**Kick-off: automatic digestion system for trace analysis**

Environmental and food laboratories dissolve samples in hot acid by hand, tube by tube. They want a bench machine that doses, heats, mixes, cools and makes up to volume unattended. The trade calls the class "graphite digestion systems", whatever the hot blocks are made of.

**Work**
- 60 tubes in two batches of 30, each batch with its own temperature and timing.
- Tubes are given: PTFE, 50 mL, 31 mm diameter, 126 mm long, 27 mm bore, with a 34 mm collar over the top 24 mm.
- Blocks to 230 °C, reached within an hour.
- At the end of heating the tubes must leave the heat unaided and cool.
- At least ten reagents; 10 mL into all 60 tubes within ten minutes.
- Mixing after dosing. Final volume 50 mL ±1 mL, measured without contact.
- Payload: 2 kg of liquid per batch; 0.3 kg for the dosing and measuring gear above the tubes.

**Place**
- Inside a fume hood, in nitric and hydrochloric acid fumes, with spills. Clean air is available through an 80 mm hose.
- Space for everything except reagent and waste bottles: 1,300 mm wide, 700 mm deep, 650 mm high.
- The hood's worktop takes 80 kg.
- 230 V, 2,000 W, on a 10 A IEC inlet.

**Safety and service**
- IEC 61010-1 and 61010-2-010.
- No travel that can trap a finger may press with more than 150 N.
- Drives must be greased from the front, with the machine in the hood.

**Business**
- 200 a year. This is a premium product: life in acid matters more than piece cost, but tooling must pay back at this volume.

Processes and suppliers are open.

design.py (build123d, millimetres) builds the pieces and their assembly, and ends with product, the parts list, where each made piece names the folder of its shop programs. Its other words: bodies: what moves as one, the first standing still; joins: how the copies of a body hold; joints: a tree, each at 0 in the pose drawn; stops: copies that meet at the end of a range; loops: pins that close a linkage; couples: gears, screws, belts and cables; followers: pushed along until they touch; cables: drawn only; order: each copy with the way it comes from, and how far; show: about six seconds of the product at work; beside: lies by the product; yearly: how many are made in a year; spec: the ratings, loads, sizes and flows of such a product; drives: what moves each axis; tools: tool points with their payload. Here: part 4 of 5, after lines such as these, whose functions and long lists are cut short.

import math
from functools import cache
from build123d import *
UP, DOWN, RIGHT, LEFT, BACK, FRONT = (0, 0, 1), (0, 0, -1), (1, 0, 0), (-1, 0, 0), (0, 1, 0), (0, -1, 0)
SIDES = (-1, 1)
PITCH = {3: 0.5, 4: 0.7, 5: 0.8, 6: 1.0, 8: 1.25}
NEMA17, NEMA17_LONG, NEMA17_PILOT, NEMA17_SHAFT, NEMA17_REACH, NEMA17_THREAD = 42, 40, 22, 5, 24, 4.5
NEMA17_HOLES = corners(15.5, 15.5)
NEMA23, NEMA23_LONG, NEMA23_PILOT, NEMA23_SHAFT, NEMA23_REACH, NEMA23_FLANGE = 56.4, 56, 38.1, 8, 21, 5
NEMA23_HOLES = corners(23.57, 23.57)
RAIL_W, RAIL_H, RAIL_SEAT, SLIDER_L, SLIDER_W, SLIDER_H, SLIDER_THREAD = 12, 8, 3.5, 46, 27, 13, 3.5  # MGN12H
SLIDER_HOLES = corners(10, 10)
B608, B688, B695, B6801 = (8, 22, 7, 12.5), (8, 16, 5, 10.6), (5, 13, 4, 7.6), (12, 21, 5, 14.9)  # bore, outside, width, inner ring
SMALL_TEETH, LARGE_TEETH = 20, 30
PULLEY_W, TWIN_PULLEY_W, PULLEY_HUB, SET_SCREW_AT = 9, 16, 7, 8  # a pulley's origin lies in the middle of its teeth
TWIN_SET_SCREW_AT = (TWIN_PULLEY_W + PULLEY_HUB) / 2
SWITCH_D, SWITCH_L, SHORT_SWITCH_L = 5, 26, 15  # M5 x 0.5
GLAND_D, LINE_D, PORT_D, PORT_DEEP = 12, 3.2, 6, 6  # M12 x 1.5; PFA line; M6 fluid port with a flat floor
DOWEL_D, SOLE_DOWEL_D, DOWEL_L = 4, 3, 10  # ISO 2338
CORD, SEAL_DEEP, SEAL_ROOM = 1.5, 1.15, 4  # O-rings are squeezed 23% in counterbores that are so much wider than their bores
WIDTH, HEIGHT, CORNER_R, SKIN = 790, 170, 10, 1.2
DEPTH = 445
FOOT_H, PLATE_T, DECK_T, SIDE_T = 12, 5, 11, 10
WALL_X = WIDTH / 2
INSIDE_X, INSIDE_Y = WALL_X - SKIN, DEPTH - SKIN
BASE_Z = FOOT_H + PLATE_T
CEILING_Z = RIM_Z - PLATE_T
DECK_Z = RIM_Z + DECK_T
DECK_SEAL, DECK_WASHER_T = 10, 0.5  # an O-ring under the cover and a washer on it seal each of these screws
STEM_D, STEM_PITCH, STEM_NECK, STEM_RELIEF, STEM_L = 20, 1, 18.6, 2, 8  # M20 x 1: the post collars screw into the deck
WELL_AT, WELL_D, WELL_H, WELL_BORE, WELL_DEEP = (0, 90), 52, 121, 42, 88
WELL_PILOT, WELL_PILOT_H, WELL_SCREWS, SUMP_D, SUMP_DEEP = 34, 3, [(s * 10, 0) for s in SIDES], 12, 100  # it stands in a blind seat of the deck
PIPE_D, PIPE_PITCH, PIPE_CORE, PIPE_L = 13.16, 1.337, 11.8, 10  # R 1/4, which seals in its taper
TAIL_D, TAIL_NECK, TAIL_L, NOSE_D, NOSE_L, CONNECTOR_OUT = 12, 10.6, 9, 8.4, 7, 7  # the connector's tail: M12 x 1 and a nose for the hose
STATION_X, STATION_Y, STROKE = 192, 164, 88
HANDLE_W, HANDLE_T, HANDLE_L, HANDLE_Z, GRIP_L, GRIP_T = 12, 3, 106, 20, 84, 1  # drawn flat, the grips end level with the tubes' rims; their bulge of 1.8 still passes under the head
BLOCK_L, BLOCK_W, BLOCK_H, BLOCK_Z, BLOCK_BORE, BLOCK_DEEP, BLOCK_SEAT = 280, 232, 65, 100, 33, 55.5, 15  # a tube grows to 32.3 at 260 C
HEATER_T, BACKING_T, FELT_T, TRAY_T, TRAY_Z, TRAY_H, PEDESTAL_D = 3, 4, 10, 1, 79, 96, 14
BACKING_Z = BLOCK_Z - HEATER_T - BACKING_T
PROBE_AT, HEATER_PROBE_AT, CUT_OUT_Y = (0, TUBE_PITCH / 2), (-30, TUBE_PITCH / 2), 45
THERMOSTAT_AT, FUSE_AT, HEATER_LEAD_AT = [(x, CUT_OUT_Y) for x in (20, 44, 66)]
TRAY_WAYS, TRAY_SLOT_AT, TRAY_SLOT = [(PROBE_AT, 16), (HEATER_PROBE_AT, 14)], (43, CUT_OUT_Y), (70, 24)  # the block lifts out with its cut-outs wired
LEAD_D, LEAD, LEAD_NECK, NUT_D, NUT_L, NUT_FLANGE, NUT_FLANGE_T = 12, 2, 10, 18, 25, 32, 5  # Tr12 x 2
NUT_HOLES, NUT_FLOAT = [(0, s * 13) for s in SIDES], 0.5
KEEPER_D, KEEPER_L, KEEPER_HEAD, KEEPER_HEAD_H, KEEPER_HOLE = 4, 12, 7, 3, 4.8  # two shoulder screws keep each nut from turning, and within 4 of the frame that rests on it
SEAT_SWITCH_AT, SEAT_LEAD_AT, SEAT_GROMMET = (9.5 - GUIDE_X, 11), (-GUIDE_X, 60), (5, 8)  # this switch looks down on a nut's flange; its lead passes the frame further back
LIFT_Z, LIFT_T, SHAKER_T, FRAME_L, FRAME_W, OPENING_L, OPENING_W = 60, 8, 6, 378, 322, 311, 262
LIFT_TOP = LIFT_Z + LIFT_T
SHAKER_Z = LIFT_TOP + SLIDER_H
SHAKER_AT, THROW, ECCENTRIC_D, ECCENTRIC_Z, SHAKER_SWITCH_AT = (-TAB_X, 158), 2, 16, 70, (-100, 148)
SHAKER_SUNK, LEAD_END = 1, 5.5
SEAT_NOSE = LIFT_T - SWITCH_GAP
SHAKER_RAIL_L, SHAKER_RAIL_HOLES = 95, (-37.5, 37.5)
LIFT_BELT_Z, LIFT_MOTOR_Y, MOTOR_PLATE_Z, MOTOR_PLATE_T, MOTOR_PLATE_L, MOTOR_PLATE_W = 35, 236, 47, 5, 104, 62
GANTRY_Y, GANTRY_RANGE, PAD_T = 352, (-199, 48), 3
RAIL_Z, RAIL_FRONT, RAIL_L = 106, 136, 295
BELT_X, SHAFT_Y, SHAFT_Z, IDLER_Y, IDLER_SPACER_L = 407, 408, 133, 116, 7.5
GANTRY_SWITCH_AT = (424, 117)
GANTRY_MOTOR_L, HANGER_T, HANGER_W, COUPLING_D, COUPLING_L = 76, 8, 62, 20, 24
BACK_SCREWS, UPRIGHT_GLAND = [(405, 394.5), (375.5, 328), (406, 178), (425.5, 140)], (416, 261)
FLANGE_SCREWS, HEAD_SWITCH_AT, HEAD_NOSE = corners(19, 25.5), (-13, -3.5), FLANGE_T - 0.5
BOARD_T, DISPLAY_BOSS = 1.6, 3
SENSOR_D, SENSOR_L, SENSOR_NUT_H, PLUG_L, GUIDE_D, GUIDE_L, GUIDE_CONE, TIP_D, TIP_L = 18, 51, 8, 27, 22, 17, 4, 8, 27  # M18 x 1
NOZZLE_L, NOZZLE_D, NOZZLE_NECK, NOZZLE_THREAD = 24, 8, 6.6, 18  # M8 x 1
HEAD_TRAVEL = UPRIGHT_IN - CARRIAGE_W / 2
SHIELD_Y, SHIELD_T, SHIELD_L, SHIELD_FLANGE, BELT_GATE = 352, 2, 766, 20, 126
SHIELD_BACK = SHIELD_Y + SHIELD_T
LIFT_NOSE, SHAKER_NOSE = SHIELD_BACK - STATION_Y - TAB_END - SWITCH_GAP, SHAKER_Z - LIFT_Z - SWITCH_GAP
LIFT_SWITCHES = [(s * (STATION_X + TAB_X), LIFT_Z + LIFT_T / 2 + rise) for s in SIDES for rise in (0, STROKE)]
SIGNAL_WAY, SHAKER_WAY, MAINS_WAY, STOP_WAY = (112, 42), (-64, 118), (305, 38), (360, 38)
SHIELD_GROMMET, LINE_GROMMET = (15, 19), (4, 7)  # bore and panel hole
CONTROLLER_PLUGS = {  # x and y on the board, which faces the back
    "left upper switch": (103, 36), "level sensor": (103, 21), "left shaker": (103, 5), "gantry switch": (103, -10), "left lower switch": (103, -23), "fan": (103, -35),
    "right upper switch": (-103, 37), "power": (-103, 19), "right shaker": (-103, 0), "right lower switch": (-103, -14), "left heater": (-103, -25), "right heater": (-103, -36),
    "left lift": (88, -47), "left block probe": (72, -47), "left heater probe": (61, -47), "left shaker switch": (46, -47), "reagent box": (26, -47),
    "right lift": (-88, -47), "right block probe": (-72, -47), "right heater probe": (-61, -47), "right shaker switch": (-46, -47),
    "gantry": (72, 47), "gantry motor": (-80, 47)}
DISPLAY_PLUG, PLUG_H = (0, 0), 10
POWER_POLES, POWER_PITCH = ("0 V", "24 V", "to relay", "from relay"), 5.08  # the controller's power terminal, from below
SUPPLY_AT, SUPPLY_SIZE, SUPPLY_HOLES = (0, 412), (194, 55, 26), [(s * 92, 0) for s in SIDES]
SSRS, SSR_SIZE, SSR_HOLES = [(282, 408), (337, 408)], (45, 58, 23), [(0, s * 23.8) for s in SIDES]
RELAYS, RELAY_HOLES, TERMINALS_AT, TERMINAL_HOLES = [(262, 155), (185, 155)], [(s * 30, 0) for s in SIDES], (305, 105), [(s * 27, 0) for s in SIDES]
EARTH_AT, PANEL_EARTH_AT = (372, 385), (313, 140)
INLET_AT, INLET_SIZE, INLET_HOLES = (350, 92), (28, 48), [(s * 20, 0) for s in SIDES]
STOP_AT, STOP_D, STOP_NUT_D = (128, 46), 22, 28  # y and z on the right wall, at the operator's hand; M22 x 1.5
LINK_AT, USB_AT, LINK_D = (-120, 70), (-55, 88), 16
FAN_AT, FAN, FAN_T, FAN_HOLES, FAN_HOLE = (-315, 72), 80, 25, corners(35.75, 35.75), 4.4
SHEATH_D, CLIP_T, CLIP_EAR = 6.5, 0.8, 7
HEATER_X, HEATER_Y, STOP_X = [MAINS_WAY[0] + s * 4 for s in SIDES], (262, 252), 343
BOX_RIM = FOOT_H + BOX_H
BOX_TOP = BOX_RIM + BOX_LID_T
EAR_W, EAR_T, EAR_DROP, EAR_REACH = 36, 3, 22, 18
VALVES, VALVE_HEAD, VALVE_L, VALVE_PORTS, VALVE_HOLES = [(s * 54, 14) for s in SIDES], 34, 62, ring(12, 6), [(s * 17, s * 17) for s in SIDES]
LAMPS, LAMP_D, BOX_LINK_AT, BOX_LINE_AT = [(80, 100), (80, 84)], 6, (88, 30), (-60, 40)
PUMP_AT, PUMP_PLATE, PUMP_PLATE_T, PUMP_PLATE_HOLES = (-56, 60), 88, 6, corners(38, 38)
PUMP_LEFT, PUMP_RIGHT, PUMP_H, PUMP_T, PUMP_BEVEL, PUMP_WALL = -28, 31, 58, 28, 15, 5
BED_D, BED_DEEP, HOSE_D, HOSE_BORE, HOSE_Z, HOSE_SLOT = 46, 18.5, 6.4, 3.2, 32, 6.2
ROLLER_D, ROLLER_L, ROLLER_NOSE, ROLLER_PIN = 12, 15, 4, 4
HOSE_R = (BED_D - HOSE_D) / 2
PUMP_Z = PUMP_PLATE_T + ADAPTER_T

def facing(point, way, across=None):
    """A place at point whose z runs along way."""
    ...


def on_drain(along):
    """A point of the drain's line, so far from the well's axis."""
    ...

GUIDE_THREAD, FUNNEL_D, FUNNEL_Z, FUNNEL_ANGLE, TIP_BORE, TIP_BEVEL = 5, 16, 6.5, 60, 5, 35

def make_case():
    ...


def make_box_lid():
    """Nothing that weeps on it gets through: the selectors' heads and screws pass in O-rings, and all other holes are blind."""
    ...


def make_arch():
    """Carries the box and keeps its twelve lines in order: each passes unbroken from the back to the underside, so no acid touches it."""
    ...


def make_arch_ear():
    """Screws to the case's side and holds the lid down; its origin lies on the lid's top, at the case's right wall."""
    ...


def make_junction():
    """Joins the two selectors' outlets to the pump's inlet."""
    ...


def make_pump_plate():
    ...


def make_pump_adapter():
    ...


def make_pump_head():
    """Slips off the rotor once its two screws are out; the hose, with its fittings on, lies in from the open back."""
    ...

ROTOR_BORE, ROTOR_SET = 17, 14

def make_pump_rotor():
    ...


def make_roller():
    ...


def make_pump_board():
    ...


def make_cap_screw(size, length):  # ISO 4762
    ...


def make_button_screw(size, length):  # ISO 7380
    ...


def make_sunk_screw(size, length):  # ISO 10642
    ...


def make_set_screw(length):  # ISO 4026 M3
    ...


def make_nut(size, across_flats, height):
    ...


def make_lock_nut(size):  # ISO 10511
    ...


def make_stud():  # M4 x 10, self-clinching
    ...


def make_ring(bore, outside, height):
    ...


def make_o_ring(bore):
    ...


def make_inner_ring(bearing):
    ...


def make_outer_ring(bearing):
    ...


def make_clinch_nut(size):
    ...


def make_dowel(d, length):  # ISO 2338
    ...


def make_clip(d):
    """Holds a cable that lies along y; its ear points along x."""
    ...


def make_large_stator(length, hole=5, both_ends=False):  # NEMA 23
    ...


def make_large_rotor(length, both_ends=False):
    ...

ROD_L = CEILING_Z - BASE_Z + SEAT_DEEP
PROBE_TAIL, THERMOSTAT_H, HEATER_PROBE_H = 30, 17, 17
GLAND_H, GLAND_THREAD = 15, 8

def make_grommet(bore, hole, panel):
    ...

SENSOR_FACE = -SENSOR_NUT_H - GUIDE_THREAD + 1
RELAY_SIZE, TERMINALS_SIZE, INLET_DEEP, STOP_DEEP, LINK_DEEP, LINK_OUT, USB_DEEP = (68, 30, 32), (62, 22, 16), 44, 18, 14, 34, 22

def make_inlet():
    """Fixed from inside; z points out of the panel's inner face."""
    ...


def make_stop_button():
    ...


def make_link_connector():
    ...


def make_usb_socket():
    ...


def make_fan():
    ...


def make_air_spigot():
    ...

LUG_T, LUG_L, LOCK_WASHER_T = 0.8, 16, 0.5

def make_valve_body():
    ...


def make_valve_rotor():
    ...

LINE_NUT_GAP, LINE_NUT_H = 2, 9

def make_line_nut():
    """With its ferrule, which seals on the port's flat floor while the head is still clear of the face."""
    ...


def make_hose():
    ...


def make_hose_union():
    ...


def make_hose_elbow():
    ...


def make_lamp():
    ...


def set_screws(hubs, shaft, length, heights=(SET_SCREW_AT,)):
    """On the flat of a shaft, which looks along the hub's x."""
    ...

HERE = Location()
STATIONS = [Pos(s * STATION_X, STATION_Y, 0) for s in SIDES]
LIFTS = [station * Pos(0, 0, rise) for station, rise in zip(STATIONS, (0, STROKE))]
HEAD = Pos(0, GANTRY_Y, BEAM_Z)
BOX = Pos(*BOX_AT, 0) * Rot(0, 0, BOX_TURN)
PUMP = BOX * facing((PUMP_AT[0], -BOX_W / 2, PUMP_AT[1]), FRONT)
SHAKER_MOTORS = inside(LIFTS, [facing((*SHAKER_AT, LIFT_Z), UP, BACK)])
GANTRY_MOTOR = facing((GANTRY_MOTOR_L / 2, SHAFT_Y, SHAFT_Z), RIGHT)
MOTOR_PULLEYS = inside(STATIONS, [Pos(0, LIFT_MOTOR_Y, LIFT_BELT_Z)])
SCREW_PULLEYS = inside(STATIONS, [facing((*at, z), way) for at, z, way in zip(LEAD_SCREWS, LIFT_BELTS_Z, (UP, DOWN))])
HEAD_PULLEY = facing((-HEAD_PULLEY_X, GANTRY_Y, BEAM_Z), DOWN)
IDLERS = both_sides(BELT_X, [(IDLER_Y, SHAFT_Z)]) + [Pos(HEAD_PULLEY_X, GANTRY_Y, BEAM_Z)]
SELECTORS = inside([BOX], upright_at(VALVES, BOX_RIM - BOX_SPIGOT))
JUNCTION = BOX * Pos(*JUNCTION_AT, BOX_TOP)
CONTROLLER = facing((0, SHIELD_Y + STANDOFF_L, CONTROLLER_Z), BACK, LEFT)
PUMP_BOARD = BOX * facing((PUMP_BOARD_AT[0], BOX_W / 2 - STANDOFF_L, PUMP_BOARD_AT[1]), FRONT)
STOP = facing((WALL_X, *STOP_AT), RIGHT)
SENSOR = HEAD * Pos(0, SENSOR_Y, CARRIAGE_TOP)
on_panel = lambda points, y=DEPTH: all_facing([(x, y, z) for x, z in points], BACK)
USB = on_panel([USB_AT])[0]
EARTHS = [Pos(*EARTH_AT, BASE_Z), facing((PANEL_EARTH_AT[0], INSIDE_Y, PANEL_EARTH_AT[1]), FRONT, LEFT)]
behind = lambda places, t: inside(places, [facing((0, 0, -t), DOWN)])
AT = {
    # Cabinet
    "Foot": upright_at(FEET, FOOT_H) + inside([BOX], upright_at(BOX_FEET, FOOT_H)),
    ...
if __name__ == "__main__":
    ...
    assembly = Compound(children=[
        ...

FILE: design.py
        EARTHS[0] * Pos(0, 0, LUG_T + LOCK_WASHER_T) * make_button_screw(4, 6),  # Earth screw-1
        EARTHS[1] * Pos(0, 0, -SKIN) * make_stud(),  # Earth stud-1
        EARTHS[1] * Pos(0, 0, LUG_T + LOCK_WASHER_T) * make_nut(4, 7, 3.2),  # Earth nut-1
        *[at * make_grommet(*SHIELD_GROMMET, SHIELD_T) for at in AT["Shield grommet"]],  # Shield grommet
        facing((INLET_AT[0], INSIDE_Y, INLET_AT[1]), BACK, LEFT) * make_inlet(),  # Mains inlet-1
        STOP * make_stop_button(),  # Stop button-1
        behind([STOP], SKIN)[0] * make_ring(STOP_D, STOP_NUT_D, 5),  # Stop nut-1
        USB * make_usb_socket(),  # USB socket-1
        *[at * make_clip(SHEATH_D) for at in AT["Cable clip"]],  # Cable clip
        *[at * make_button_screw(4, 6) for at in AT["Cable clip screw"]],  # Cable clip screw
        behind(on_panel([FAN_AT]), SKIN)[0] * make_fan(),  # Fan-1
        on_panel([FAN_AT])[0] * make_air_spigot(),  # Air spigot-1
        *[at * make_cap_screw(4, 35) for at in AT["Fan screw"]],  # Fan screw
        *[at * make_lock_nut(4) for at in AT["Fan nut"]],  # Fan nut
        *[at * make_link_connector() for at in AT["Link connector"]],  # Link connector
        *[at * make_nut(LINK_D, 19, 3) for at in AT["Link nut"]],  # Link nut
        BOX * Pos(0, 0, FOOT_H) * make_case(),  # Case-1
        BOX * Pos(0, 0, BOX_RIM) * make_box_lid(),  # Box lid-1
        BOX * Pos(0, 0, BOX_TOP + EAR_T) * make_arch(),  # Arch-1
        *[at * make_clinch_nut(4) for at in AT["Foot nut"]],  # Foot nut
        *[at * make_clinch_nut(3) for at in AT["Case nut"]],  # Case nut
        *[at * make_arch_ear() for at in AT["Arch ear"]],  # Arch ear
        *[at * make_button_screw(3, 6) for at in AT["Ear screw"]],  # Ear screw
        *[at * make_sunk_screw(4, 12) for at in AT["Arch screw"]],  # Arch screw
        *[at * make_button_screw(3, 8) for at in AT["Lid screw"]],  # Lid screw
        *[at * make_valve_body() for at in AT["Selector body"]],  # Selector body
        *[at * make_valve_rotor() for at in AT["Selector rotor"]],  # Selector rotor
        *[at * make_o_ring(VALVE_HEAD) for at in AT["Selector seal"]],  # Selector seal
        *[at * make_o_ring(3) for at in AT["Screw seal"]],  # Screw seal
        *[at * make_sunk_screw(3, 16) for at in AT["Selector screw"]],  # Selector screw
        JUNCTION * make_junction(),  # Junction-1
        *[at * make_button_screw(3, 20) for at in AT["Junction screw"]],  # Junction screw
        *[at * make_line_nut() for at in AT["Line nut"]],  # Line nut
        *[at * make_lamp() for at in AT["Lamp"]],  # Lamp
        *[at * make_nut(LAMP_D, 8, 2) for at in AT["Lamp nut"]],  # Lamp nut
        *[at * make_grommet(*LINE_GROMMET, SKIN) for at in AT["Line grommet"]],  # Line grommet
        PUMP_BOARD * make_pump_board(),  # Pump board-1
        PUMP * make_large_stator(NEMA23_LONG, hole=4),  # Pump stator-1
        PUMP * make_large_rotor(NEMA23_LONG),  # Pump motor shaft-1
        PUMP * make_pump_plate(),  # Pump plate-1
        PUMP * Pos(0, 0, PUMP_PLATE_T) * make_pump_adapter(),  # Pump adapter-1
        PUMP * Pos(0, 0, PUMP_Z) * make_pump_head(),  # Pump head-1
        PUMP * make_pump_rotor(),  # Pump rotor-1
        set_screws([PUMP], NEMA23_SHAFT, 5, [ROTOR_SET])[0] * make_set_screw(5),  # Rotor set screw-1
        PUMP * Pos(0, 0, PUMP_Z + PUMP_T - B695[2]) * make_inner_ring(B695),  # Pump bearing inner-1
        PUMP * Pos(0, 0, PUMP_Z + PUMP_T - B695[2]) * make_outer_ring(B695),  # Pump bearing outer-1
        *[at * make_dowel(ROLLER_PIN, 20) for at in AT["Roller pin"]],  # Roller pin
        *[at * make_roller() for at in AT["Roller"]],  # Roller
        PUMP * Pos(0, 0, HOSE_Z) * make_hose(),  # Pump hose-1
        PUMP * facing((PUMP_RIGHT, HOSE_R, HOSE_Z), RIGHT) * make_hose_union(),  # Hose union-1
        PUMP * facing((PUMP_RIGHT, -HOSE_R, HOSE_Z), RIGHT) * make_hose_elbow(),  # Hose elbow-1
        *[at * make_cap_screw(3, 6) for at in AT["Pump plate screw"]],  # Pump plate screw
        *[at * make_cap_screw(4, 20) for at in AT["Pump motor screw"]],  # Pump motor screw
        *[at * make_cap_screw(3, 35) for at in AT["Pump head screw"]],  # Pump head screw
    ])


# ================================================================ The product
def every(*names):
    return [f"{name}-{k + 1}" for name in names for k in range(len(AT.get(name, [HERE])))]


def some(name, *numbers):
    return [f"{name}-{k}" for k in numbers]


def of(side, *names):
    """The copies of the left (0) or the right (1) station or side."""
    return [copy for name in names for copy in every(name)[side * len(AT[name]) // 2:(side + 1) * len(AT[name]) // 2]]


def place_of(copy):
    name, number = copy.rsplit("-", 1)
    return AT[name][int(number) - 1]


def point(frame, at=(0, 0, 0)):
    return [round(v, 3) for v in (frame * Pos(*at)).position]


def heading(frame, way=UP):
    return [round(v, 5) for v in (frame * Pos(*way)).position - frame.position]


def thread(male, d, pitch, start, end):
    return {"male": male, "d": d, "pitch": pitch, "from": list(start), "to": list(end)}


def tapped(points, z, size, depth):
    return [thread(False, size, PITCH[size], (x, y, z), (x, y, z + depth)) for x, y in points]


def axial(male, d, pitch, low, high):
    return [thread(male, d, pitch, (0, 0, low), (0, 0, high))]


def made(material, finish, *names, **more):
    return {name: {"folder": name.lower().replace(" ", "_"), "material": material, "finish": finish, **more} for name in names}


def bought(what, material, finish, grams=None, threads=None, **more):
    return {"bought": what, "material": material, "finish": finish, **({"grams": grams} if grams else {}), **({"threads": threads} if threads else {}), **more}


def pulley(teeth, bore, hub, grams, at=SET_SCREW_AT, kind=""):
    return bought(f"GT2 pulley {teeth} teeth, bore {bore}{kind}", ALUMINIUM, "aluminium", grams, [thread(False, 3, 0.5, (hub / 2, 0, at), (bore / 2, 0, at))])


def standard(size, name):
    if name in COATED:
        return bought(f"{size} PTFE-coated", ACID_PROOF, COATED[name])
    return bought(size, ACID_PROOF, BRUSHED) if size.startswith(IN_A4) else {"bought": size}


ALUMINIUM, SHEET_ALUMINIUM, STAINLESS, ACID_PROOF, STEEL, ACETAL = "aluminium 6061-T6", "aluminium 5052-H32", "stainless steel 304", "stainless steel 316", "steel C45", "acetal (POM)"
BLACK, WHITE, BRUSHED = "#232428 paint", "white plastic", "stainless steel"
SMALL_MOTOR, LIFT_MOTOR = "stepper motor NEMA 17 x 40, 0.4 N m, 1.5 A", "stepper motor NEMA 23 x 56, 1 N m, 2 A"
TWIN_MOTOR, PUMP_MOTOR = "stepper motor NEMA 23 x 76 with two shaft ends, 1.2 N m, 2 A", "stepper motor NEMA 23 x 56 with tapped flange, 1 N m, 2 A"
LEAD_SET, SELECTOR, IDLER = "lead screw Tr12x2 with tapped flange nut", "rotary selector valve, 6 ports, PTFE, with 24 V stepper motor and Hall index sensor", "GT2 idler 20 teeth on ball bearings"
LONG_GUIDE, SHORT_GUIDE = f"linear guide MGN12H, rail {RAIL_L}", f"linear guide MGN12H, rail {SHAKER_RAIL_L}"
STANDARD = {
    "ISO4762 M3x6": ["Bracket screw", "Board screw", "Pump plate screw"],
    "ISO4762 M3x8": ["Head motor screw", "Supply screw", "Shield unit screw"],
    "ISO4762 M3x10": ["Shaker rail screw", "Gantry rail screw"],
    "ISO4762 M3x12": ["Shaker motor screw"],
    "ISO4762 M3x35": ["Pump head screw"],
    "ISO4762 M4x10": ["Lift motor screw", "Relay screw"],
    "ISO4762 M4x12": ["Hanger motor screw", "Sole screw"],
    "ISO4762 M4x20": ["Pump motor screw"],
    "ISO4762 M4x35": ["Fan screw"],
    "ISO4762 M4x40": ["Spacer screw"],
    "ISO4762 M5x45": ["Block screw"],
    "ISO7380 M3x6": ["Panel screw", "Ear screw"],
    "ISO7380 M3x8": ["Cover screw", "Flange screw", "Shaker frame screw", "Head jaw screw", "Anchor screw", "Lid screw"],
    "ISO7380 M3x20": ["Junction screw"],
    "ISO7380 M4x6": ["Earth screw", "Cable clip screw", "Hose clip screw"],
    "ISO7380 M4x8": ["Hatch screw"],
    "ISO7380 M4x10": ["Shield foot screw", "Wrap screw"],
    "ISO7380 M4x12": ["Base screw", "Bushing screw"],
    "ISO7380 M4x16": ["Deck screw"],
    "ISO7380 M4x25": ["Idler screw"],
    "ISO7380 M5x12": ["Pillar screw"],
    "ISO10642 M3x8": ["Foot screw"],
    "ISO10642 M3x10": ["Foot jaw screw"],
    "ISO10642 M3x12": ["Beam screw", "Top plate screw"],
    "ISO10642 M3x16": ["Head plate screw", "Selector screw"],
    "ISO10642 M3x30": ["Housing screw"],
    "ISO10642 M4x10": ["Shield top screw"],
    "ISO10642 M4x12": ["Hanger screw", "Post foot screw", "Post top screw", "Arch screw"],
    "ISO10642 M4x20": ["Well screw"],
    "ISO10642 M4x30": ["Handle screw"],
    "ISO10642 M5x12": ["Rod top screw"],
    "ISO4026 M3x4": ["Pulley set screw"],
    "ISO4026 M3x5": ["Rotor set screw"],
    "ISO4026 M3x6": ["Hub set screw"],
    "ISO4032 M4": ["Idler nut", "Earth nut"],
    "ISO10511 M4": ["Fan nut"],
    "ISO10511 M8": ["Lock nut"],
    "STUD M4x10": ["Earth stud"],
    "DIN137 M5": ["Wave washer"],
    "ISO2338 3x10": ["Sole dowel"],
    "ISO2338 4x10": ["Deck dowel"],
    "ISO2338 4x20": ["Roller pin"],
    "CLINCH M3": ["Case nut", "Shield unit nut"],
    "CLINCH M4": ["Foot nut", "Shield nut"],
    "STANDOFF M3x10": ["Standoff"],
    "FOOT 10x3": ["End pad"],
    "BEARING 608": ["Fixed bearing inner", "Fixed bearing outer"],
    "BEARING 688": ["Floating bearing inner", "Floating bearing outer"],
    "BEARING 6801": ["Yoke bearing inner", "Yoke bearing outer"],
    "BEARING 695": ["Pump bearing inner", "Pump bearing outer"],
}
IN_A4 = ("ISO4762", "ISO7380", "ISO10642", "ISO4032", "ISO10511", "DIN137", "ISO2338")  # screws, nuts and pins are of stainless A4; those in the tubes' fume or by acid fittings are coated too
COATED = (dict.fromkeys(["Deck screw", "Post top screw", "Handle screw", "Flange screw", "Cover screw", "Housing screw", "Junction screw", "Lid screw", "Ear screw", "Pump plate screw", "Pump motor screw"], BLACK)
          | dict.fromkeys(["Head plate screw", "Anchor screw", "Head jaw screw", "Hose clip screw", "Selector screw"], "white paint"))
O_RINGS = {"Deck seal": DECK_SEAL, "Well seal": WELL_PILOT, "Selector seal": VALVE_HEAD, "Screw seal": 3}
SWITCH_NOSES = {"Lift switch": LIFT_NOSE, "Shaker switch": SHAKER_NOSE, "Seat switch": SEAT_NOSE, "Gantry switch": SIDE_T, "Head switch": HEAD_NOSE}
SWITCH_KINDS = dict.fromkeys(("Lift switch", "Shaker switch"), "inductive switch for all metals, range 1.5 mm,") | {"Seat switch": "short inductive switch for all metals, range 1.5 mm, lead at its side,"}

FELT_GRAMS = {"Floor felt": 100, "Long felt": 37, "Short felt": 28, "Top felt": 38}  # at 140 kg/m3
gland_thread = axial(True, GLAND_D, 1.5, -GLAND_THREAD, 0)

PIECES = {
    **made(STAINLESS, BRUSHED, "Tray", "Pedestal", "Eccentric"),
    **made(STAINLESS, WHITE.replace("plastic", "paint"), "Post"),
    **made(STAINLESS, BLACK, "Wrap", "Rear panel", "Case", "Handle", "Handle spacer"),  # PTFE-coated: bare 304 pits in hydrochloric fumes
    **made("hardened shaft steel", "steel", "Half shaft"),
    **made(ALUMINIUM, "aluminium", "Base", "Top plate", "Left side plate", "Right side plate", "Backing plate", "Lift frame", "Shaker frame", "Bearing cap", "Motor plate", "Motor spacer", "Motor hanger",
           "Coupling", "Belt jaw", "Idler spacer", "Motor bracket", "Idler bracket", "Pump rotor", "Hatch", "Belt anchor", "Head jaw"),
    **made(ALUMINIUM, BLACK, "Block"),
    **made(ALUMINIUM, BLACK, "Block cover", "Rack bar", "Rack", "Left housing", "Right housing", "Left upright", "Right upright", "Beam flange", "Arch", "Arch ear"),
    **made("aluminium 7075-T6", BLACK, "Left gantry foot", "Right gantry foot"),  # their 3 mm tongues carry the gantry
    **made("aluminium 6063-T6", BLACK, "Beam"),
    **made(SHEET_ALUMINIUM, "aluminium", "Heat shield", "Rail shim"),
    **made(SHEET_ALUMINIUM, BLACK, "Left cover", "Right cover"),
    **made("PTFE", WHITE, "Deck", "Carriage", "Head plate", "Box lid", "Junction"),
    **made("PTFE", WHITE, "Well", threads=[thread(False, PIPE_D, PIPE_PITCH, on_drain(WELL_D / 2), on_drain(WELL_D / 2 - PIPE_L - 2))]),
    **made("PTFE", WHITE, "Post collar", threads=axial(True, STEM_D, STEM_PITCH, -STEM_L, -STEM_RELIEF)),
    **made("PTFE", WHITE, "Nozzle", threads=axial(True, NOZZLE_D, 1, -NOZZLE_THREAD, -2)),
    **made("PPSU", "#d8892b plastic", "Wave guide", threads=axial(False, SENSOR_D, 1, -GUIDE_THREAD, 0)),
    **made(ACETAL, WHITE, "Lower sleeve", "Upper sleeve", "Pump head", "Roller"),
    **made(ACETAL, "black plastic", "Pump plate", "Pump adapter"),
    **made("acrylic", "#26262b plastic", "Display pane"),
    **made("FR4", "green plastic", "Controller board", "Display board", "Pump board"),
    **{name: standard(size, name) for size, names in STANDARD.items() for name in names},
    **{name: bought(f"ORING {bore}x{CORD}", "rubber FKM", "black rubber") for name, bore in O_RINGS.items()},
    "Coding pin": bought(f"dowel pin {DOWEL_D} x {DOWEL_L} to ISO 2338, its free end PTFE-coated", ACID_PROOF, BLACK),
    "Anchor washer": bought("wide washer DIN 9021 M3, PTFE-coated", ACID_PROOF, "white paint"),
    "Deck washer": bought("PTFE sealing washer 4.1 x 9 x 0.5", "PTFE", "black plastic"),
    "Post washer": bought("PTFE washer 8.4 x 24 x 2", "PTFE", WHITE),
    **{name: bought("needled E-glass fibre mat 10 mm, to 550 C, without binder, cut to size", "glass", "#e8e2d2 plastic", grams) for name, grams in FELT_GRAMS.items()},
    "Foot": bought("rubber foot 24 x 12 with M4 stud", "rubber", "black rubber", 7, axial(True, 4, 0.7, 0, 6)),
    "Drain connector": bought("PFA flare connector R 1/4 for 10 mm hose", "PTFE", WHITE, None,
                              axial(True, PIPE_D, PIPE_PITCH, CONNECTOR_OUT - 1, CONNECTOR_OUT + PIPE_L) + axial(True, TAIL_D, STEM_PITCH, -TAIL_L, -STEM_RELIEF)),
    "Drain nut": bought("PFA flare nut M12x1 for 10 mm hose", "PTFE", WHITE, None, axial(False, TAIL_D, STEM_PITCH, -TAIL_L - 1, 0)),
    "Hose clip": bought("half clip 12 mm", "PP", WHITE),
    "Grip": bought(f"PTFE tube 10 x 12, {GRIP_L} long", "PTFE", WHITE),
    "Cable clip": bought("half clip 6.5 mm", "PA6 V0", WHITE),
    "Deck gland": bought("cable gland M12", "PA6", "#1c3f8f plastic", 3, gland_thread),
    "Upright gland": bought("cable gland M12", "PA6", "black plastic", 3, gland_thread),
    "Gland nut": bought("gland nut M12x1.5", "PA6", "black plastic", None, axial(False, GLAND_D, 1.5, 0, 4)),
    "Ceramic spacer": bought("steatite spacer 14 x 5.5 x 13", "glass", WHITE, 4.5),
    "Heater": bought("mica heating plate 230 V 850 W, closed steel sheath with earth lead, sleeved leads", STAINLESS, BRUSHED, 520),
    "Block probe": bought("Pt100 screw-in probe M6", STAINLESS, BRUSHED, 14, axial(True, 6, 1, 0, 10)),
    "Heater probe": bought("Pt100 surface probe with M4 stud", STAINLESS, BRUSHED, 6, axial(True, 4, 0.7, 0, BACKING_T - 0.5)),
    "Thermostat": bought("self-holding thermostat 280 C 250 V 10 A, reset by switching off, with M4 stud and potted leads", STAINLESS, WHITE, 10, axial(True, 4, 0.7, 0, BACKING_T - 0.5)),
    "Thermal fuse": bought("one-shot thermal fuse 320 C 250 V 10 A with M4 stud and potted leads", STAINLESS, WHITE, 8, axial(True, 4, 0.7, 0, BACKING_T - 0.5)),
    "Guide rod": bought(f"hardened and ground stainless guide rod 12 x {ROD_L}, ends tapped M5", "stainless steel 420", "steel", 138, tapped([(0, 0)], 0, 5, 12) + tapped([(0, 0)], ROD_L, 5, -12)),
    "Bushing": bought("stainless linear ball bushing LMK12UU, sealed at both ends", "stainless steel 420", "steel", 65),
    "Lead screw": bought(LEAD_SET, STAINLESS, BRUSHED, 115, axial(True, 8, 1.25, LEAD_END, BASE_Z)),
    "Lead nut": bought(LEAD_SET, "phosphor bronze", "bronze", 52, tapped(NUT_HOLES, 0, 3, NUT_FLANGE_T)),
    "Nut keeper": bought(f"shoulder screw {KEEPER_D} x {KEEPER_L}, M3", ACID_PROOF, BRUSHED, None, axial(True, 3, 0.5, -NUT_FLANGE_T, 0)),
    "Shim": bought("shim ring DIN 988 8 x 12 x 1", "spring steel", "steel"),
    "Screw pulley": pulley(LARGE_TEETH, LEAD_NECK, 20, 9),
    "Lift pulley": pulley(LARGE_TEETH, NEMA23_SHAFT, 20, 14, TWIN_SET_SCREW_AT, ", wide for two belts"),
    "Gantry pulley": pulley(SMALL_TEETH, NEMA23_SHAFT, 16, 5),
    "Head pulley": pulley(SMALL_TEETH, NEMA17_SHAFT, 16, 6),
    "Idler": bought(IDLER, ALUMINIUM, "aluminium", 2),
    "Idler race": bought(IDLER, "bearing steel 100Cr6", "steel", 2.5),
    **{name: bought("GT2 timing belt 6 mm, polyurethane", "rubber", "black rubber") for name in ("Lift belt", "Gantry belt", "Head belt")},  # drawn as closed, toothless backs; those of gantry and head are open lengths
    "Lift stator": bought(LIFT_MOTOR, STEEL, "black paint", 480),
    "Lift rotor": bought(LIFT_MOTOR, STEEL, "steel", 220),
    "Gantry stator": bought(TWIN_MOTOR, STEEL, "black paint", 690),
    "Gantry rotor": bought(TWIN_MOTOR, STEEL, "steel", 360),
    "Pump stator": bought(PUMP_MOTOR, STEEL, "black paint", 480, tapped(NEMA23_HOLES, 0, 4, -NEMA23_FLANGE)),
    "Pump motor shaft": bought(PUMP_MOTOR, STEEL, "steel", 220),
    "Small stator": bought(SMALL_MOTOR, STEEL, "black paint", 210, tapped(NEMA17_HOLES, 0, 3, -NEMA17_THREAD)),
    "Small rotor": bought(SMALL_MOTOR, STEEL, "steel", 70),
    "Gantry rail": bought(LONG_GUIDE, "stainless steel 420", "steel", 190),
    "Gantry slider": bought(LONG_GUIDE, "stainless steel 420", "steel", 54, tapped(SLIDER_HOLES, SLIDER_H, 3, -SLIDER_THREAD)),
    "Shaker rail": bought(SHORT_GUIDE, "stainless steel 420", "steel", 62),
    "Shaker slider": bought(SHORT_GUIDE, "stainless steel 420", "steel", 54, tapped(SLIDER_HOLES, SLIDER_H, 3, -SLIDER_THREAD)),
    "Tube": bought("PTFE digestion tube 50 mL, 31 x 126", "PTFE", WHITE, 58),
    **{name: bought(f"{SWITCH_KINDS.get(name, 'diffuse optical switch')} M5 24 V with lock nut", STAINLESS, BRUSHED, 3, axial(True, SWITCH_D, 0.5, -nose, 0)) for name, nose in SWITCH_NOSES.items()},
    "Level sensor": bought("ultrasonic distance sensor M18 24 V, 60 to 400 mm", "PBT-GF30", "#f2d21a plastic", 25,
                           axial(True, SENSOR_D, 1, SENSOR_FACE, SENSOR_FACE + SENSOR_L) + axial(True, 12, 1, SENSOR_FACE + SENSOR_L, SENSOR_FACE + SENSOR_L + 8)),
    "Sensor nut": bought("sensor nut M18x1", "PA6", "black plastic", None, axial(False, SENSOR_D, 1, 0, SENSOR_NUT_H)),
    "Sensor plug": bought("M12 sensor plug, keyed", "PA6", "black plastic", 8, axial(False, 12, 1, 0, 9)),
    "Power supply": bought("enclosed power supply 230 V to 24 V 200 W", ALUMINIUM, "aluminium", 470),
    "Solid-state relay": bought("solid-state relay 230 V 25 A, 24 V input", "PBT-GF30 V0", "black plastic", 100),
    "Stop relay": bought("power relay, one pole, 30 A, 24 V coil, 4 kV from coil to contact", "PBT-GF30 V0", "black plastic", 85),
    "Terminal block": bought("covered terminal block, 6 ways, 20 A", "PA6 V0", "black plastic", 35),
    "Earth lug": bought("ring terminal M4 for the earth wire", "copper", "copper"),
    "Mains inlet": bought("mains inlet IEC C14 with switch, 10 A fuse and filter", "PA6 V0", "black plastic", 130, tapped(INLET_HOLES, 0, 3, -4)),
    "Stop button": bought("shallow emergency stop button M22, latching, with plug-in leads", "PA6 V0", "#c0281e plastic", 30, axial(True, STOP_D, 1.5, -14, 0)),
    "Stop nut": bought("ring nut M22x1.5", "PA6 V0", "black plastic", None, axial(False, STOP_D, 1.5, 0, 5)),
    "USB socket": bought("USB-C panel socket M16 with lead and plug", "PA6 V0", "black plastic", 12, axial(True, LINK_D, 1, -10, 0)),
    "Fan": bought("fan 80 x 25, 24 V 2 W", "PBT-GF30 V0", "black plastic", 75),
    "Air spigot": bought("duct spigot for an 80 mm fan and 80 mm hose", "PP", "black plastic"),
    "Link connector": bought("GX16 panel socket with its keyed plug, 4 poles", "zinc", "chrome", 32, axial(True, LINK_D, 1, -10, 0)),
    "Link nut": bought("panel nut M16x1", "zinc", "chrome", None, axial(False, LINK_D, 1, 0, 3)),
    "Selector body": bought(SELECTOR, "PTFE", WHITE, 290, tapped(VALVE_HOLES, 0, 3, -8)),
    "Selector rotor": bought(SELECTOR, "PTFE", WHITE, 90),
    "Line nut": bought("flangeless fitting M6 with ferrule, for 3.2 mm line", "PTFE", WHITE, None, axial(True, PORT_D, 1, -5, LINE_NUT_GAP)),
    "Lamp": bought("panel LED lamp 6 mm, 24 V", "PC", WHITE, None, axial(True, LAMP_D, 0.5, -8, 0)),
    "Lamp nut": bought("panel nut M6x0.5", "brass C360", "chrome", None, axial(False, LAMP_D, 0.5, 0, 2)),
    "Shield grommet": bought("cable grommet 15 x 19", "silicone", "black rubber"),
    "Seat grommet": bought("cable grommet 5 x 8 for 8 mm plate", "silicone", "black rubber"),
    "Line grommet": bought("grommet 4 x 7", "rubber FKM", "black rubber"),
    "Earth lock washer": bought("toothed lock washer DIN 6797 M4", "spring steel", "zinc steel"),
    "Pump hose": bought("acid-rated pump hose 3.2 x 6.4", "rubber FKM", "#efe6c8 rubber", tube=HOSE_D),
    "Hose union": bought("PVDF union, hose tail to 3.2 mm line", "PTFE", WHITE),
    "Hose elbow": bought("PVDF elbow, hose tail to 3.2 mm line", "PTFE", WHITE),
}

# ---- Bodies, joints and drives
HANDS = ("left", "right")
BODIES = {
    "frame": [],
    "gantry": every("Gantry slider", "Left gantry foot", "Right gantry foot", "Foot screw", "Foot jaw screw", "Left upright", "Right upright", "Left cover", "Right cover", "Sole screw", "Sole dowel",
                    "Cover screw", "Display pane", "Display board", "Upright gland", "Gland nut", "Beam", "Beam flange", "Beam screw", "Flange screw", "Motor bracket", "Idler bracket",
                    "Bracket screw", "Head motor screw", "Head belt")
              + every("Belt jaw") + some("Board screw", 11, 12, 13, 14) + ["Small stator-3", "Idler race-3", "Idler spacer-3", "Idler screw-3", "Head switch-1"],
    "head": every("Carriage", "Head plate", "Belt anchor", "Head jaw", "Head jaw screw", "Anchor washer", "Anchor screw", "Head plate screw", "Nozzle", "Level sensor", "Sensor nut", "Sensor plug", "Wave guide")
            + ["Line nut-4"],
    "cross shaft": every("Gantry rotor", "Coupling", "Half shaft", "Gantry pulley") + some("Hub set screw", 3, 4, 5, 6) + some("Pulley set screw", 7, 8) + some("Floating bearing inner", 5, 6),
    "head motor": ["Small rotor-3", "Head pulley-1", "Pulley set screw-9"],
    "head idler": ["Idler-3"],
    "pump": every("Pump motor shaft", "Pump rotor", "Rotor set screw", "Pump bearing inner", "Roller pin"),
    **{f"roller {k}": [f"Roller-{k}"] for k in (1, 2, 3)},
}


def hinge(name, on, frame, way=None, **more):
    return {"name": name, "type": "hinge", "on": on, "moves": name, "at": point(frame), "axis": list(way or heading(frame)), **more}


def slide(name, on, at, way, span, **more):
    return {"name": name, "type": "slide", "on": on, "moves": name, "at": list(at), "axis": list(way), "range": list(span), **more}


def belted(follows, drive, between, belt):
    return {"follows": follows, "drive": drive, "between": between, "belt": belt}


def drive(joint, stator, rotor, rated, peak, speed):
    return {"joint": joint, "by": [stator, rotor], "rated": rated, "peak": peak, "speed": speed, "brake": False}


JOINTS = [
    slide("gantry", "frame", (0, GANTRY_Y, RAIL_Z), BACK, GANTRY_RANGE),
    slide("head", "gantry", point(HEAD), RIGHT, (-HEAD_TRAVEL, HEAD_TRAVEL)),
    hinge("cross shaft", "frame", GANTRY_MOTOR),
    hinge("head motor", "gantry", HEAD_PULLEY, UP),
    hinge("head idler", "gantry", IDLERS[2]),
    hinge("pump", "frame", PUMP),
    *[hinge(f"roller {k + 1}", "pump", at) for k, at in enumerate(AT["Roller"])],
]
COUPLES = [
    belted("cross shaft", "gantry", ["Belt jaw-1", "Gantry pulley-1"], "Gantry belt-1"),
    belted("head motor", "head", ["Head jaw-1", "Head pulley-1"], "Head belt-1"),
    belted("head idler", "head motor", ["Idler-3", "Head pulley-1"], "Head belt-1"),
]
STOPS = [{"joint": "gantry", "at": end, "between": ["Left gantry foot-1", pad]} for end, pad in zip(GANTRY_RANGE, every("End pad"))]
STOPS += [{"joint": "head", "at": s * HEAD_TRAVEL, "between": ["Carriage-1", flange]} for s, flange in zip(SIDES, every("Beam flange"))]
DRIVES = [  # N and mm/s on slides, N m and degrees/s on hinges. Microstepped, a motor peaks at 0.7 of its holding torque, and is rated at speed
    drive("gantry", "Gantry stator-1", "Gantry rotor-1", 47, 65, 100),  # run at half current, to spare fingers; a 20-tooth pulley gives 40 mm a turn
    drive("head", "Small stator-3", "Small rotor-3", 33, 44, 150),
    drive("pump", "Pump stator-1", "Pump motor shaft-1", 0.35, 0.5, 2250),  # run at 1.5 A; 0.8 mL a turn, to 5 mL/s
]
LOOPS, FOLLOWERS = [], []
for k, hand in enumerate(HANDS):
    n, lift, rack, shaker, motor = k + 1, f"{hand} lift", f"{hand} racks", f"{hand} shaker", f"{hand} lift motor"
    low = -k * STROKE
    BODIES |= {
        lift: of(k, "Lift frame", "Bushing", "Bushing screw", "Lead nut", "Nut keeper", "Seat switch", "Seat grommet", "Shaker rail", "Shaker rail screw", "Shaker motor screw") + [f"Small stator-{n}", f"Shaker switch-{n}"],
        rack: of(k, "Shaker slider", "Shaker frame", "Shaker frame screw", "Post", "Post foot screw", "Post top screw", "Rack bar", "Coding pin", "Rack", "Handle", "Handle spacer", "Grip", "Handle screw", "Tube"),
        shaker: of(k, "Eccentric", "Yoke bearing inner") + [f"Small rotor-{n}", f"Hub set screw-{n}"],
        f"{hand} yoke roller": of(k, "Yoke bearing outer"),
        motor: of(k, "Lift rotor", "Lift pulley") + [f"Pulley set screw-{n + 4}"],
        f"{hand} idler": [f"Idler-{n}"],
        f"{hand} selector": of(k, "Selector rotor"),
    }
    JOINTS += [
        slide(lift, "frame", point(LIFTS[k], (0, 0, LIFT_Z)), UP, (low, low + STROKE)),
        slide(rack, lift, point(LIFTS[k], (0, 0, SHAKER_Z)), RIGHT, (-THROW, THROW), after={lift: low + STROKE}),
        hinge(shaker, lift, SHAKER_MOTORS[k], after={lift: low + STROKE}),
        hinge(f"{hand} yoke roller", shaker, AT["Yoke bearing outer"][k]),
        hinge(motor, "frame", MOTOR_PULLEYS[k]),
        hinge(f"{hand} idler", "frame", IDLERS[k], RIGHT),
        hinge(f"{hand} selector", "frame", SELECTORS[k]),  # homed on its index; open every 60 degrees and shut halfway between; one is shut while the other draws
    ]
    for m in (2 * k + 1, 2 * k + 2):
        BODIES[f"lead screw {m}"] = [f"{name}-{m}" for name in ("Lead screw", "Screw pulley", "Pulley set screw", "Fixed bearing inner", "Floating bearing inner", "Shim", "Lock nut")]
        JOINTS.append(hinge(f"lead screw {m}", "frame", SCREW_PULLEYS[m - 1], UP))
        COUPLES.append({"follows": f"lead screw {m}", "drive": lift, "ratio": -360 / LEAD, "between": [f"Lead screw-{m}", f"Lead nut-{m}"], "unit": True})
    for washer, collar in zip(of(k, "Post washer"), of(k, "Post collar")):  # loose on its post, it lies on the collar by its weight
        name = washer.lower().replace("-", " ")
        BODIES[name] = [washer]
        JOINTS.append(slide(name, rack, point(place_of(washer)), UP, (-low - STROKE, -low)))
        FOLLOWERS.append({"joint": name, "between": [washer, collar], "toward": -1})
    COUPLES += [belted(motor, f"lead screw {2 * k + 1}", [f"Lift pulley-{n}", f"Screw pulley-{2 * k + 1}"], f"Lift belt-{2 * k + 1}"),
                belted(f"{hand} idler", "cross shaft", [f"Idler-{n}", f"Gantry pulley-{n}"], f"Gantry belt-{n}")]
    LOOPS.append({"between": [rack, f"{hand} yoke roller"], "type": "slot", "at": point(AT["Yoke bearing outer"][k], (0, 0, B6801[2] / 2)), "axis": list(UP), "along": list(BACK)})
    STOPS += [{"joint": lift, "at": end, "between": [of(k, "Bushing")[0], of(k, stop)[0]]} for end, stop in ((low, "Lower sleeve"), (low + STROKE, "Upper sleeve"))]
    DRIVES += [drive(lift, f"Lift stator-{n}", f"Lift rotor-{n}", 350, 600, 10),  # upward only; the screws pass 27% of the power, and lock themselves
               drive(shaker, f"Small stator-{n}", f"Small rotor-{n}", 0.2, 0.28, 2400),
               drive(f"{hand} selector", f"Selector body-{n}", f"Selector rotor-{n}", 0.3, 0.4, 180)]


def joined(how, firsts, seconds):
    """Shares the first copies out evenly among the second."""
    return [[a, seconds[k * len(seconds) // len(firsts)], how] for k, a in enumerate(firsts)]


JOINS = [
    *joined("press", every("Lower sleeve"), every("Guide rod")),
    *joined("press", every("Upper sleeve"), every("Guide rod")),
    *joined("press", every("Floating bearing inner"), every("Lead screw", "Half shaft")),  # a push fit on h6 shafts, free to float along them
    *joined("press", every("Floating bearing outer"), 4 * ["Top plate-1"] + every("Left side plate", "Right side plate")),
    *joined("press", every("Yoke bearing inner"), every("Eccentric")),
    *joined("press", every("Roller pin"), ["Pump rotor-1"]),
    *joined("press", every("Deck dowel"), ["Top plate-1"]),
    *joined("press", every("Coding pin"), every("Rack bar")[1::2]),
    *joined("press", every("Grip"), every("Handle")),
    *joined("press", every("Sole dowel"), every("Left upright", "Right upright")),
    *joined("press", every("Pump bearing outer"), ["Pump head-1"]),
    *joined("clamp", every("Pump hose"), ["Pump head-1"]),
    *joined("press", every("Hose union", "Hose elbow"), ["Pump hose-1"]),
    *joined("press", every("Standoff")[:6] + every("Shield nut", "Shield unit nut"), ["Heat shield-1"]),
    *joined("press", every("Earth stud"), ["Rear panel-1"]),
    *joined("press", every("Standoff")[6:] + every("Foot nut", "Case nut"), ["Case-1"]),
    *joined("glue", every("End pad"), ["Left housing-1", "Right housing-1"]),
    *joined("glue", every("Display pane"), ["Left upright-1"]),
    *joined("rests", every("Tube"), every("Rack")),
    *joined("rests", every("Top felt"), every("Block")),
    *[[frame, nut, "rests"] for nut, frame, _ in joined("rests", every("Lead nut"), every("Lift frame"))],
    *[[rack, bar, "rests"] for bar, rack, _ in joined("rests", every("Rack bar"), every("Rack"))],
]


# ---- Cables and lines
def laid(body, d, *points, frame=HERE):
    """Straight runs through points, each corner bent to a little over three diameters."""
    spots = [Vector(point(frame, p)) for p in points]
    ways = [(b - a).normalized() for a, b in zip(spots, spots[1:])]
    through = [(spots[0], ways[0])]
    for corner, before, after in zip(spots[1:], ways, ways[1:]):
        back = 3.2 * d * math.tan(math.radians(before.get_angle(after)) / 2)
        through += [(corner - before * back, before), (corner + after * back, after)]
    through.append((spots[-1], ways[-1]))
    return [[body, [round(v, 2) for v in at], [round(v, 4) for v in way]] for k, (at, way) in enumerate(through) if not k or (at - through[k - 1][0]).length > 0.5]


def hung(body, *stops, frame=HERE):
    """A free bight through (point, direction) stops."""
    return [[body, point(frame, at), heading(frame, tuple(Vector(way).normalized()))] for at, way in stops]


def cable(d, finish, through):
    return {"d": d, "finish": finish, "through": through}


def wire(d, *points, finish="grey rubber", body="frame", frame=HERE):
    return cable(d, finish, laid(body, d, *points, frame=frame))


def cores(count, loom):
    """The single cores of a loom, side by side."""
    d, step = 0.6 * loom["d"] if count < 3 else 1.3, 0.45 * loom["d"] if count < 3 else 0.95
    beside = lambda k: [[body, [round(v + step * (k - (count - 1) / 2), 2) for v in at], way] for body, at, way in loom["through"]]
    return [cable(round(d, 1), CORE_COLOURS[k], beside(k)) for k in range(count)]


def sheathed(run, *ends):
    """A mains cable along run; ends: each core's colour, and its corners before and after the sheath."""
    sheath = laid("frame", SHEATH_D, *run)
    inner = [cable(2.6, colour, laid("frame", 2.6, *before, run[0]) + sheath[1:-1] + laid("frame", 2.6, run[-1], *after)) for colour, before, after in ends]
    return [cable(SHEATH_D, "#8a3324 rubber", sheath), *inner]


def plugged(name, lane=388):
    """The last two corners of a cable that ends at the controller."""
    x, y, z = point(CONTROLLER, (*CONTROLLER_PLUGS[name], BOARD_T + PLUG_H))
    return [(x, lane, z), (x, y, z)]


def to_power_pole(name, x, lane):
    """The last three corners of a wire that comes from x to a pole of the controller's power terminal."""
    rise = (POWER_POLES.index(name) - (len(POWER_POLES) - 1) / 2) * POWER_PITCH
    before, end = [(u, v, z + rise) for u, v, z in plugged("power", lane)]
    return [(x, lane, end[2]), before, end]


def tail(switch):
    return point(place_of(switch), (0, 0, SWITCH_L - SWITCH_NOSES[switch.rsplit("-", 1)[0]]))


def level_with(name, x, y):
    return (x, y, plugged(name)[0][2])


LIVE, NEUTRAL, EARTH, LOOM, PFA = "#7a4a2a rubber", "#2a4fa0 rubber", "#5aa02a rubber", "black rubber", "#e9e9ef plastic"
CORE_COLOURS = ("#c0281e rubber", "black rubber", "#2a4fa0 rubber", "#2a8a3a rubber", "#e0c020 rubber")
PLUS, MINUS = CORE_COLOURS[:2]
INLET_X, INLET_Z, INLET_END = *INLET_AT, INSIDE_Y - INLET_DEEP
TERMINAL_X, TERMINAL_Z, TERMINAL_FACE = *TERMINALS_AT, SHIELD_BACK + TERMINALS_SIZE[2]
RELAY_X, RELAY_Z, RELAY_FACE, RELAY_LOW = *RELAYS[0], SHIELD_BACK + RELAY_SIZE[2], RELAYS[0][1] - RELAY_SIZE[1] / 2
MOTOR_RELAY_X, RELAY_END, COIL = RELAYS[1][0], RELAY_SIZE[0] / 2, (372, RELAY_LOW + 5)
SUPPLY_END, SSR_TOP, STOP_END = SUPPLY_SIZE[0] / 2, BASE_Z + SSR_SIZE[2], WALL_X - STOP_DEEP
(seat_x, seat_y), seat_z, slung_z, seat_lane = SEAT_SWITCH_AT, LIFT_TOP + 5.5, LIFT_Z - 6, -OPENING_L / 2 - 3
LYING_Z, SHEATH_Z = BASE_Z + 2, BASE_Z + SHEATH_D / 2 + 0.05
CABLES = [
    # Mains
    wire(2.6, (INLET_X - 8, INLET_END, INLET_Z + 18), (INLET_X - 8, 386, INLET_Z + 18), (TERMINAL_X + 18, 386, TERMINAL_Z + 5), (TERMINAL_X + 18, TERMINAL_FACE, TERMINAL_Z + 5), finish=LIVE),
    wire(2.6, (INLET_X - 8, INLET_END, INLET_Z + 6), (INLET_X - 8, 382, INLET_Z + 6), (TERMINAL_X + 18, 382, TERMINAL_Z - 5), (TERMINAL_X + 18, TERMINAL_FACE, TERMINAL_Z - 5), finish=NEUTRAL),
    wire(2.6, (INLET_X + 10, INLET_END, INLET_Z - 20), (INLET_X + 10, 385, INLET_Z - 20), (EARTH_AT[0], 385, 50), (EARTH_AT[0], 425, 45), (EARTH_AT[0], 425, BASE_Z + 2), (EARTH_AT[0], EARTH_AT[1] + LUG_L, BASE_Z + 2), finish=EARTH),
    wire(2.6, (INLET_X + 6, INLET_END, INLET_Z - 16), (INLET_X + 6, 387, INLET_Z - 16), (TERMINAL_X + 10, 387, TERMINAL_Z - 6), (TERMINAL_X + 10, TERMINAL_FACE, TERMINAL_Z - 6), finish=EARTH),
    wire(2.6, (PANEL_EARTH_AT[0], TERMINAL_FACE, TERMINAL_Z + 5), (PANEL_EARTH_AT[0], INSIDE_Y - 2, TERMINAL_Z + 5), point(EARTHS[1], (0, LUG_L, 2)), finish=EARTH),
    wire(5, (TERMINAL_X - 18, TERMINAL_FACE, TERMINAL_Z - 6), (TERMINAL_X - 18, 390, TERMINAL_Z - 6), (246, 390, 72), (246, 436, 62), (125, 436, 62), (125, 430, 28), (SUPPLY_END, 430, 28), finish=LOOM),
    wire(2.6, (TERMINAL_X - 14, 362, TERMINAL_Z + TERMINALS_SIZE[1] / 2), (TERMINAL_X - 14, 362, 126), (RELAY_X + 16, 362, 133), (RELAY_X + 16, 362, RELAY_LOW), finish=LIVE),
    # 24 V with its 0 V earthed, and the stop button in both relays' coils
    wire(2.6, (SUPPLY_END, 402, 24), (SUPPLY_END + 10, 402, 24), (SUPPLY_END + 10, 421, 24), (SUPPLY_END, 421, 24), finish=EARTH),
    *[wire(2.6, (SUPPLY_END, 394, z), (x, 394, z), *to_power_pole(pole, x, 394), finish=colour) for pole, x, z, colour in (("0 V", 130, 38, MINUS), ("24 V", 134, 34, PLUS))],
    *[wire(2.6, (MOTOR_RELAY_X - 20, RELAY_FACE, z), (MOTOR_RELAY_X - 20, 396, z), (x, 396, z), *to_power_pole(pole, x, 384), finish=PLUS)
      for pole, x, z in (("to relay", 138, RELAY_Z + 4), ("from relay", 134, RELAY_Z + 10))],
    wire(1.3, (MOTOR_RELAY_X - RELAY_END, *COIL), (124, *COIL), *to_power_pole("0 V", 124, 380), finish=MINUS),
    *cores(3, wire(3, (MOTOR_RELAY_X + RELAY_END, *COIL), (RELAY_X - RELAY_END, *COIL))),
    *cores(2, wire(3, (STOP_END, *STOP_AT), (STOP_X - 24, *STOP_AT), (STOP_X - 24, 70, LYING_Z), (STOP_X, 70, LYING_Z),  # a bight lets the wrap come out far enough to unplug it
                   (STOP_X, 315, LYING_Z), (STOP_WAY[0], 338, STOP_WAY[1]), (STOP_WAY[0], 365, STOP_WAY[1]),
                   (STOP_WAY[0], 365, 132), (312, *COIL), (RELAY_X + RELAY_END, *COIL))),
    wire(4, (USB_AT[0], DEPTH - USB_DEEP, USB_AT[1]), (USB_AT[0], 390, USB_AT[1]), (USB_AT[0], 374, 134), (-24, 368, 134), finish=LOOM),
    *cores(2, wire(2, (FAN_AT[0] + FAN / 2, 425, FAN_AT[1] + 30), (-255, 425, FAN_AT[1] + 30), (-245, 395, 112), (-140, 395, 112), level_with("fan", -125, 395), *plugged("fan", 395))),
    wire(4, (GANTRY_MOTOR_L / 2 - 20, SHAFT_Y, SHAFT_Z - NEMA23 / 2), (GANTRY_MOTOR_L / 2 - 20, SHAFT_Y, 88), (80, 392, 88), *plugged("gantry motor", 392)),
    *cores(3, wire(2, tail("Gantry switch-1"), (-350, *GANTRY_SWITCH_AT), (-340, 384, 115), (-150, 384, 115), level_with("gantry switch", -130, 384), *plugged("gantry switch", 384))),
    wire(4, (LINK_AT[0], DEPTH - LINK_DEEP, LINK_AT[1]), (LINK_AT[0], 410, LINK_AT[1]), *plugged("reagent box", 410)),
]

for k, (s, hand) in enumerate(zip(SIDES, HANDS)):
    x, rise, lift = s * STATION_X, k * STROKE, f"{hand} lift"
    way_x, way_z = s * SIGNAL_WAY[0], SIGNAL_WAY[1]
    bight_x, bight_z = x + SHAKER_WAY[0], SHAKER_WAY[1]
    under = lambda at, z: point(STATIONS[k], (*at, z))
    ssr_x, ssr_y = SSRS[k]
    for n, (name, at, z) in enumerate((("block probe", PROBE_AT, BLOCK_Z - PROBE_TAIL), ("heater probe", HEATER_PROBE_AT, BACKING_Z - HEATER_PROBE_H))):
        side, front, hop, plug = way_x + 3 * n - 1.5, STATION_Y + 3 + 3 * n, BASE_Z + SHEATH_D + 2, plugged(f"{hand} {name}", 382 + 3 * n)
        CABLES.extend(cores(2, wire(2.5, under(at, z), under(at, LYING_Z), (x + at[0], front, LYING_Z), (side, front, LYING_Z), (side, 238, LYING_Z), (side, 252, hop), (side, 270, hop), (side, 284, LYING_Z),
                                    (side, 322, LYING_Z), (side, 342, way_z), (side, 372, way_z), (plug[0][0], plug[0][1], way_z), *plug)))
    for n, (name, at) in enumerate((("lower", LIFT_SWITCHES[2 * k]), ("upper", LIFT_SWITCHES[2 * k + 1]))):
        y, z = (390, (381, 405)[n])[k], (113, 152)[n] + 8 * k * (1 - n)  # on the right they keep clear of the mains
        CABLES.extend(cores(3, wire(2, tail(f"Lift switch-{2 * k + n + 1}"), (at[0], y, at[1]), *([] if n else [(s * 232, y, at[1]), (s * 232, y, z)]),
                           (s * 150, y, z), level_with(f"{hand} {name} switch", s * 122, 390), *plugged(f"{hand} {name} switch", 390))))
    motor_z, switch_z = LIFT_Z - NEMA17_LONG + 28 + rise, LIFT_Z - 16 + rise
    mains_x, mains_y, mains_z, leads_z = HEATER_X[k], HEATER_Y[k], MAINS_WAY[1], BACKING_Z - THERMOSTAT_H
    lead = lambda at, u, v, z=leads_z: under((at[0] + u, at[1] + v), z)
    risen = lambda at, u, v: [under(TRAY_SLOT_AT, 52), lead(at, u, v, 66), lead(at, u, v)]
    from_terminals = lambda u, y: [(TERMINAL_X + u + 3 * k, y, TERMINAL_Z - TERMINALS_SIZE[1] / 2), (TERMINAL_X + u + 3 * k, y, 74), (mains_x, 368, mains_z + 14), (mains_x, 368, mains_z)]
    CABLES += [
        wire(4, (x - s * NEMA23 / 2, STATION_Y + LIFT_MOTOR_Y + 4, 92), (s * 140, 404, 92), level_with(lift, s * 118, 404), *plugged(lift, 404)),
        *cores(4, cable(3, "grey rubber", hung(lift, (under((SHAKER_AT[0] + NEMA17 / 2, 172), motor_z), RIGHT), (under((SHAKER_AT[0] + NEMA17 / 2 + 8, 172), motor_z), RIGHT))
              + laid("frame", 3, (bight_x + 45, 334, 92), (bight_x + 45, 334, bight_z - 2), (bight_x + 2, 334, bight_z - 2), (bight_x + 2, 386, bight_z - 2), *plugged(f"{hand} shaker", 386)))),
        *cores(3, cable(2, "grey rubber", laid(lift, 2, tail(f"Shaker switch-{k + 1}"), under(SHAKER_SWITCH_AT, switch_z), under((SHAKER_SWITCH_AT[0], 177), switch_z), under((SHAKER_SWITCH_AT[0] + 12, 177), switch_z))
              + laid("frame", 2, (bight_x + 50, 341, 92), (bight_x + 50, 341, bight_z + 3), (bight_x - 3, 341, bight_z + 3), (bight_x - 3, 398, bight_z + 3), (s * 125, 398, bight_z - 5) if s < 0 else (115, 398, 100),
                     *plugged(f"{hand} shaker switch", 398)))),
        *cores(3, wire(2, (seat_x, seat_y + SWITCH_D / 2, seat_z), (seat_x, 30, seat_z), (*SEAT_LEAD_AT, seat_z), (*SEAT_LEAD_AT, slung_z), (seat_lane, 90, slung_z), (seat_lane, 132, slung_z),
                       (SHAKER_SWITCH_AT[0], 132, slung_z), (*SHAKER_SWITCH_AT, LIFT_Z + SHAKER_NOSE - SWITCH_L), body=lift, frame=LIFTS[k])),
        # Heater circuit: stop relay, solid-state relay, thermostat, thermal fuse, heater, neutral; and the sheath's earth
        wire(2.6, (RELAY_X + 4 + 6 * k, RELAY_FACE, RELAY_Z - 8), (RELAY_X + 4 + 6 * k, 397, RELAY_Z - 8), (303 + 6 * k, 397, 118), (303 + 6 * k, 392, 70), (ssr_x + 14, 388, 56), (ssr_x + 14, 388, SSR_TOP), finish=LIVE),
        *sheathed([(mains_x, 358, mains_z), (mains_x, 340, mains_z), (mains_x, 312, SHEATH_Z), (mains_x, mains_y, SHEATH_Z), (x - 30, mains_y, SHEATH_Z),  # the loop lets the block lift out
                   under((-30, CUT_OUT_Y), SHEATH_Z), under(TRAY_SLOT_AT, SHEATH_Z), under(TRAY_SLOT_AT, 44)],
                  (LIVE, [(ssr_x - 14, 388, SSR_TOP), (ssr_x - 14, 388, 58), (mains_x, 368, 58), (mains_x, 368, mains_z)], risen(THERMOSTAT_AT, -3, -3)),
                  (NEUTRAL, from_terminals(16, 366), risen(HEATER_LEAD_AT, 2, -1)), (EARTH, from_terminals(7, 361), risen(HEATER_LEAD_AT, -1.5, -2.5))),
        wire(2.6, lead(THERMOSTAT_AT, 3, 3), lead(THERMOSTAT_AT, 3, 3, 64), lead(FUSE_AT, -3, 3, 64), lead(FUSE_AT, -3, 3), finish=LIVE),
        wire(2.6, lead(FUSE_AT, 3, 3), lead(FUSE_AT, 3, 3, 64), lead(HEATER_LEAD_AT, -1, 3, 64), lead(HEATER_LEAD_AT, -1, 3), finish=LIVE),
        *cores(2, wire(2, (ssr_x - 14, 428, SSR_TOP), (ssr_x - 14, 428, 54 + 2 * k), (250, 433, 54 + 2 * k), (235, 433, 80), (140, 433, 80), level_with(f"{hand} heater", 120, 408), *plugged(f"{hand} heater", 408))),
    ]

SENSOR_TOP = point(SENSOR, (0, 0, SENSOR_FACE + SENSOR_L + PLUG_L))
HEAD_BIGHT = [((6, 272, 498), (0.25, 0.4, 1)), ((42, 330, 536), (0.6, 1, 0)), ((100, 452, 472), (0.45, 0.7, -1))]
DECK_BIGHT = [((150, 488, 385), (0.5, 0.2, -1)), ((182, 478, 315), (0.25, -0.4, -1)), ((178, 430, 245), (-0.7, -0.6, -0.6)), ((115, 410, 231), LEFT), ((20, 402, 235), LEFT), ((-110, 408, 205), (-1, 0, -0.15))]
GLAND_TOP, GLAND_LOW = DECK_Z + GLAND_H, CEILING_Z - 3
UPRIGHT_X, UPRIGHT_Z = -UPRIGHT_GLAND[0], UPRIGHT_GLAND[1]
IN_BOX = dict(frame=BOX)
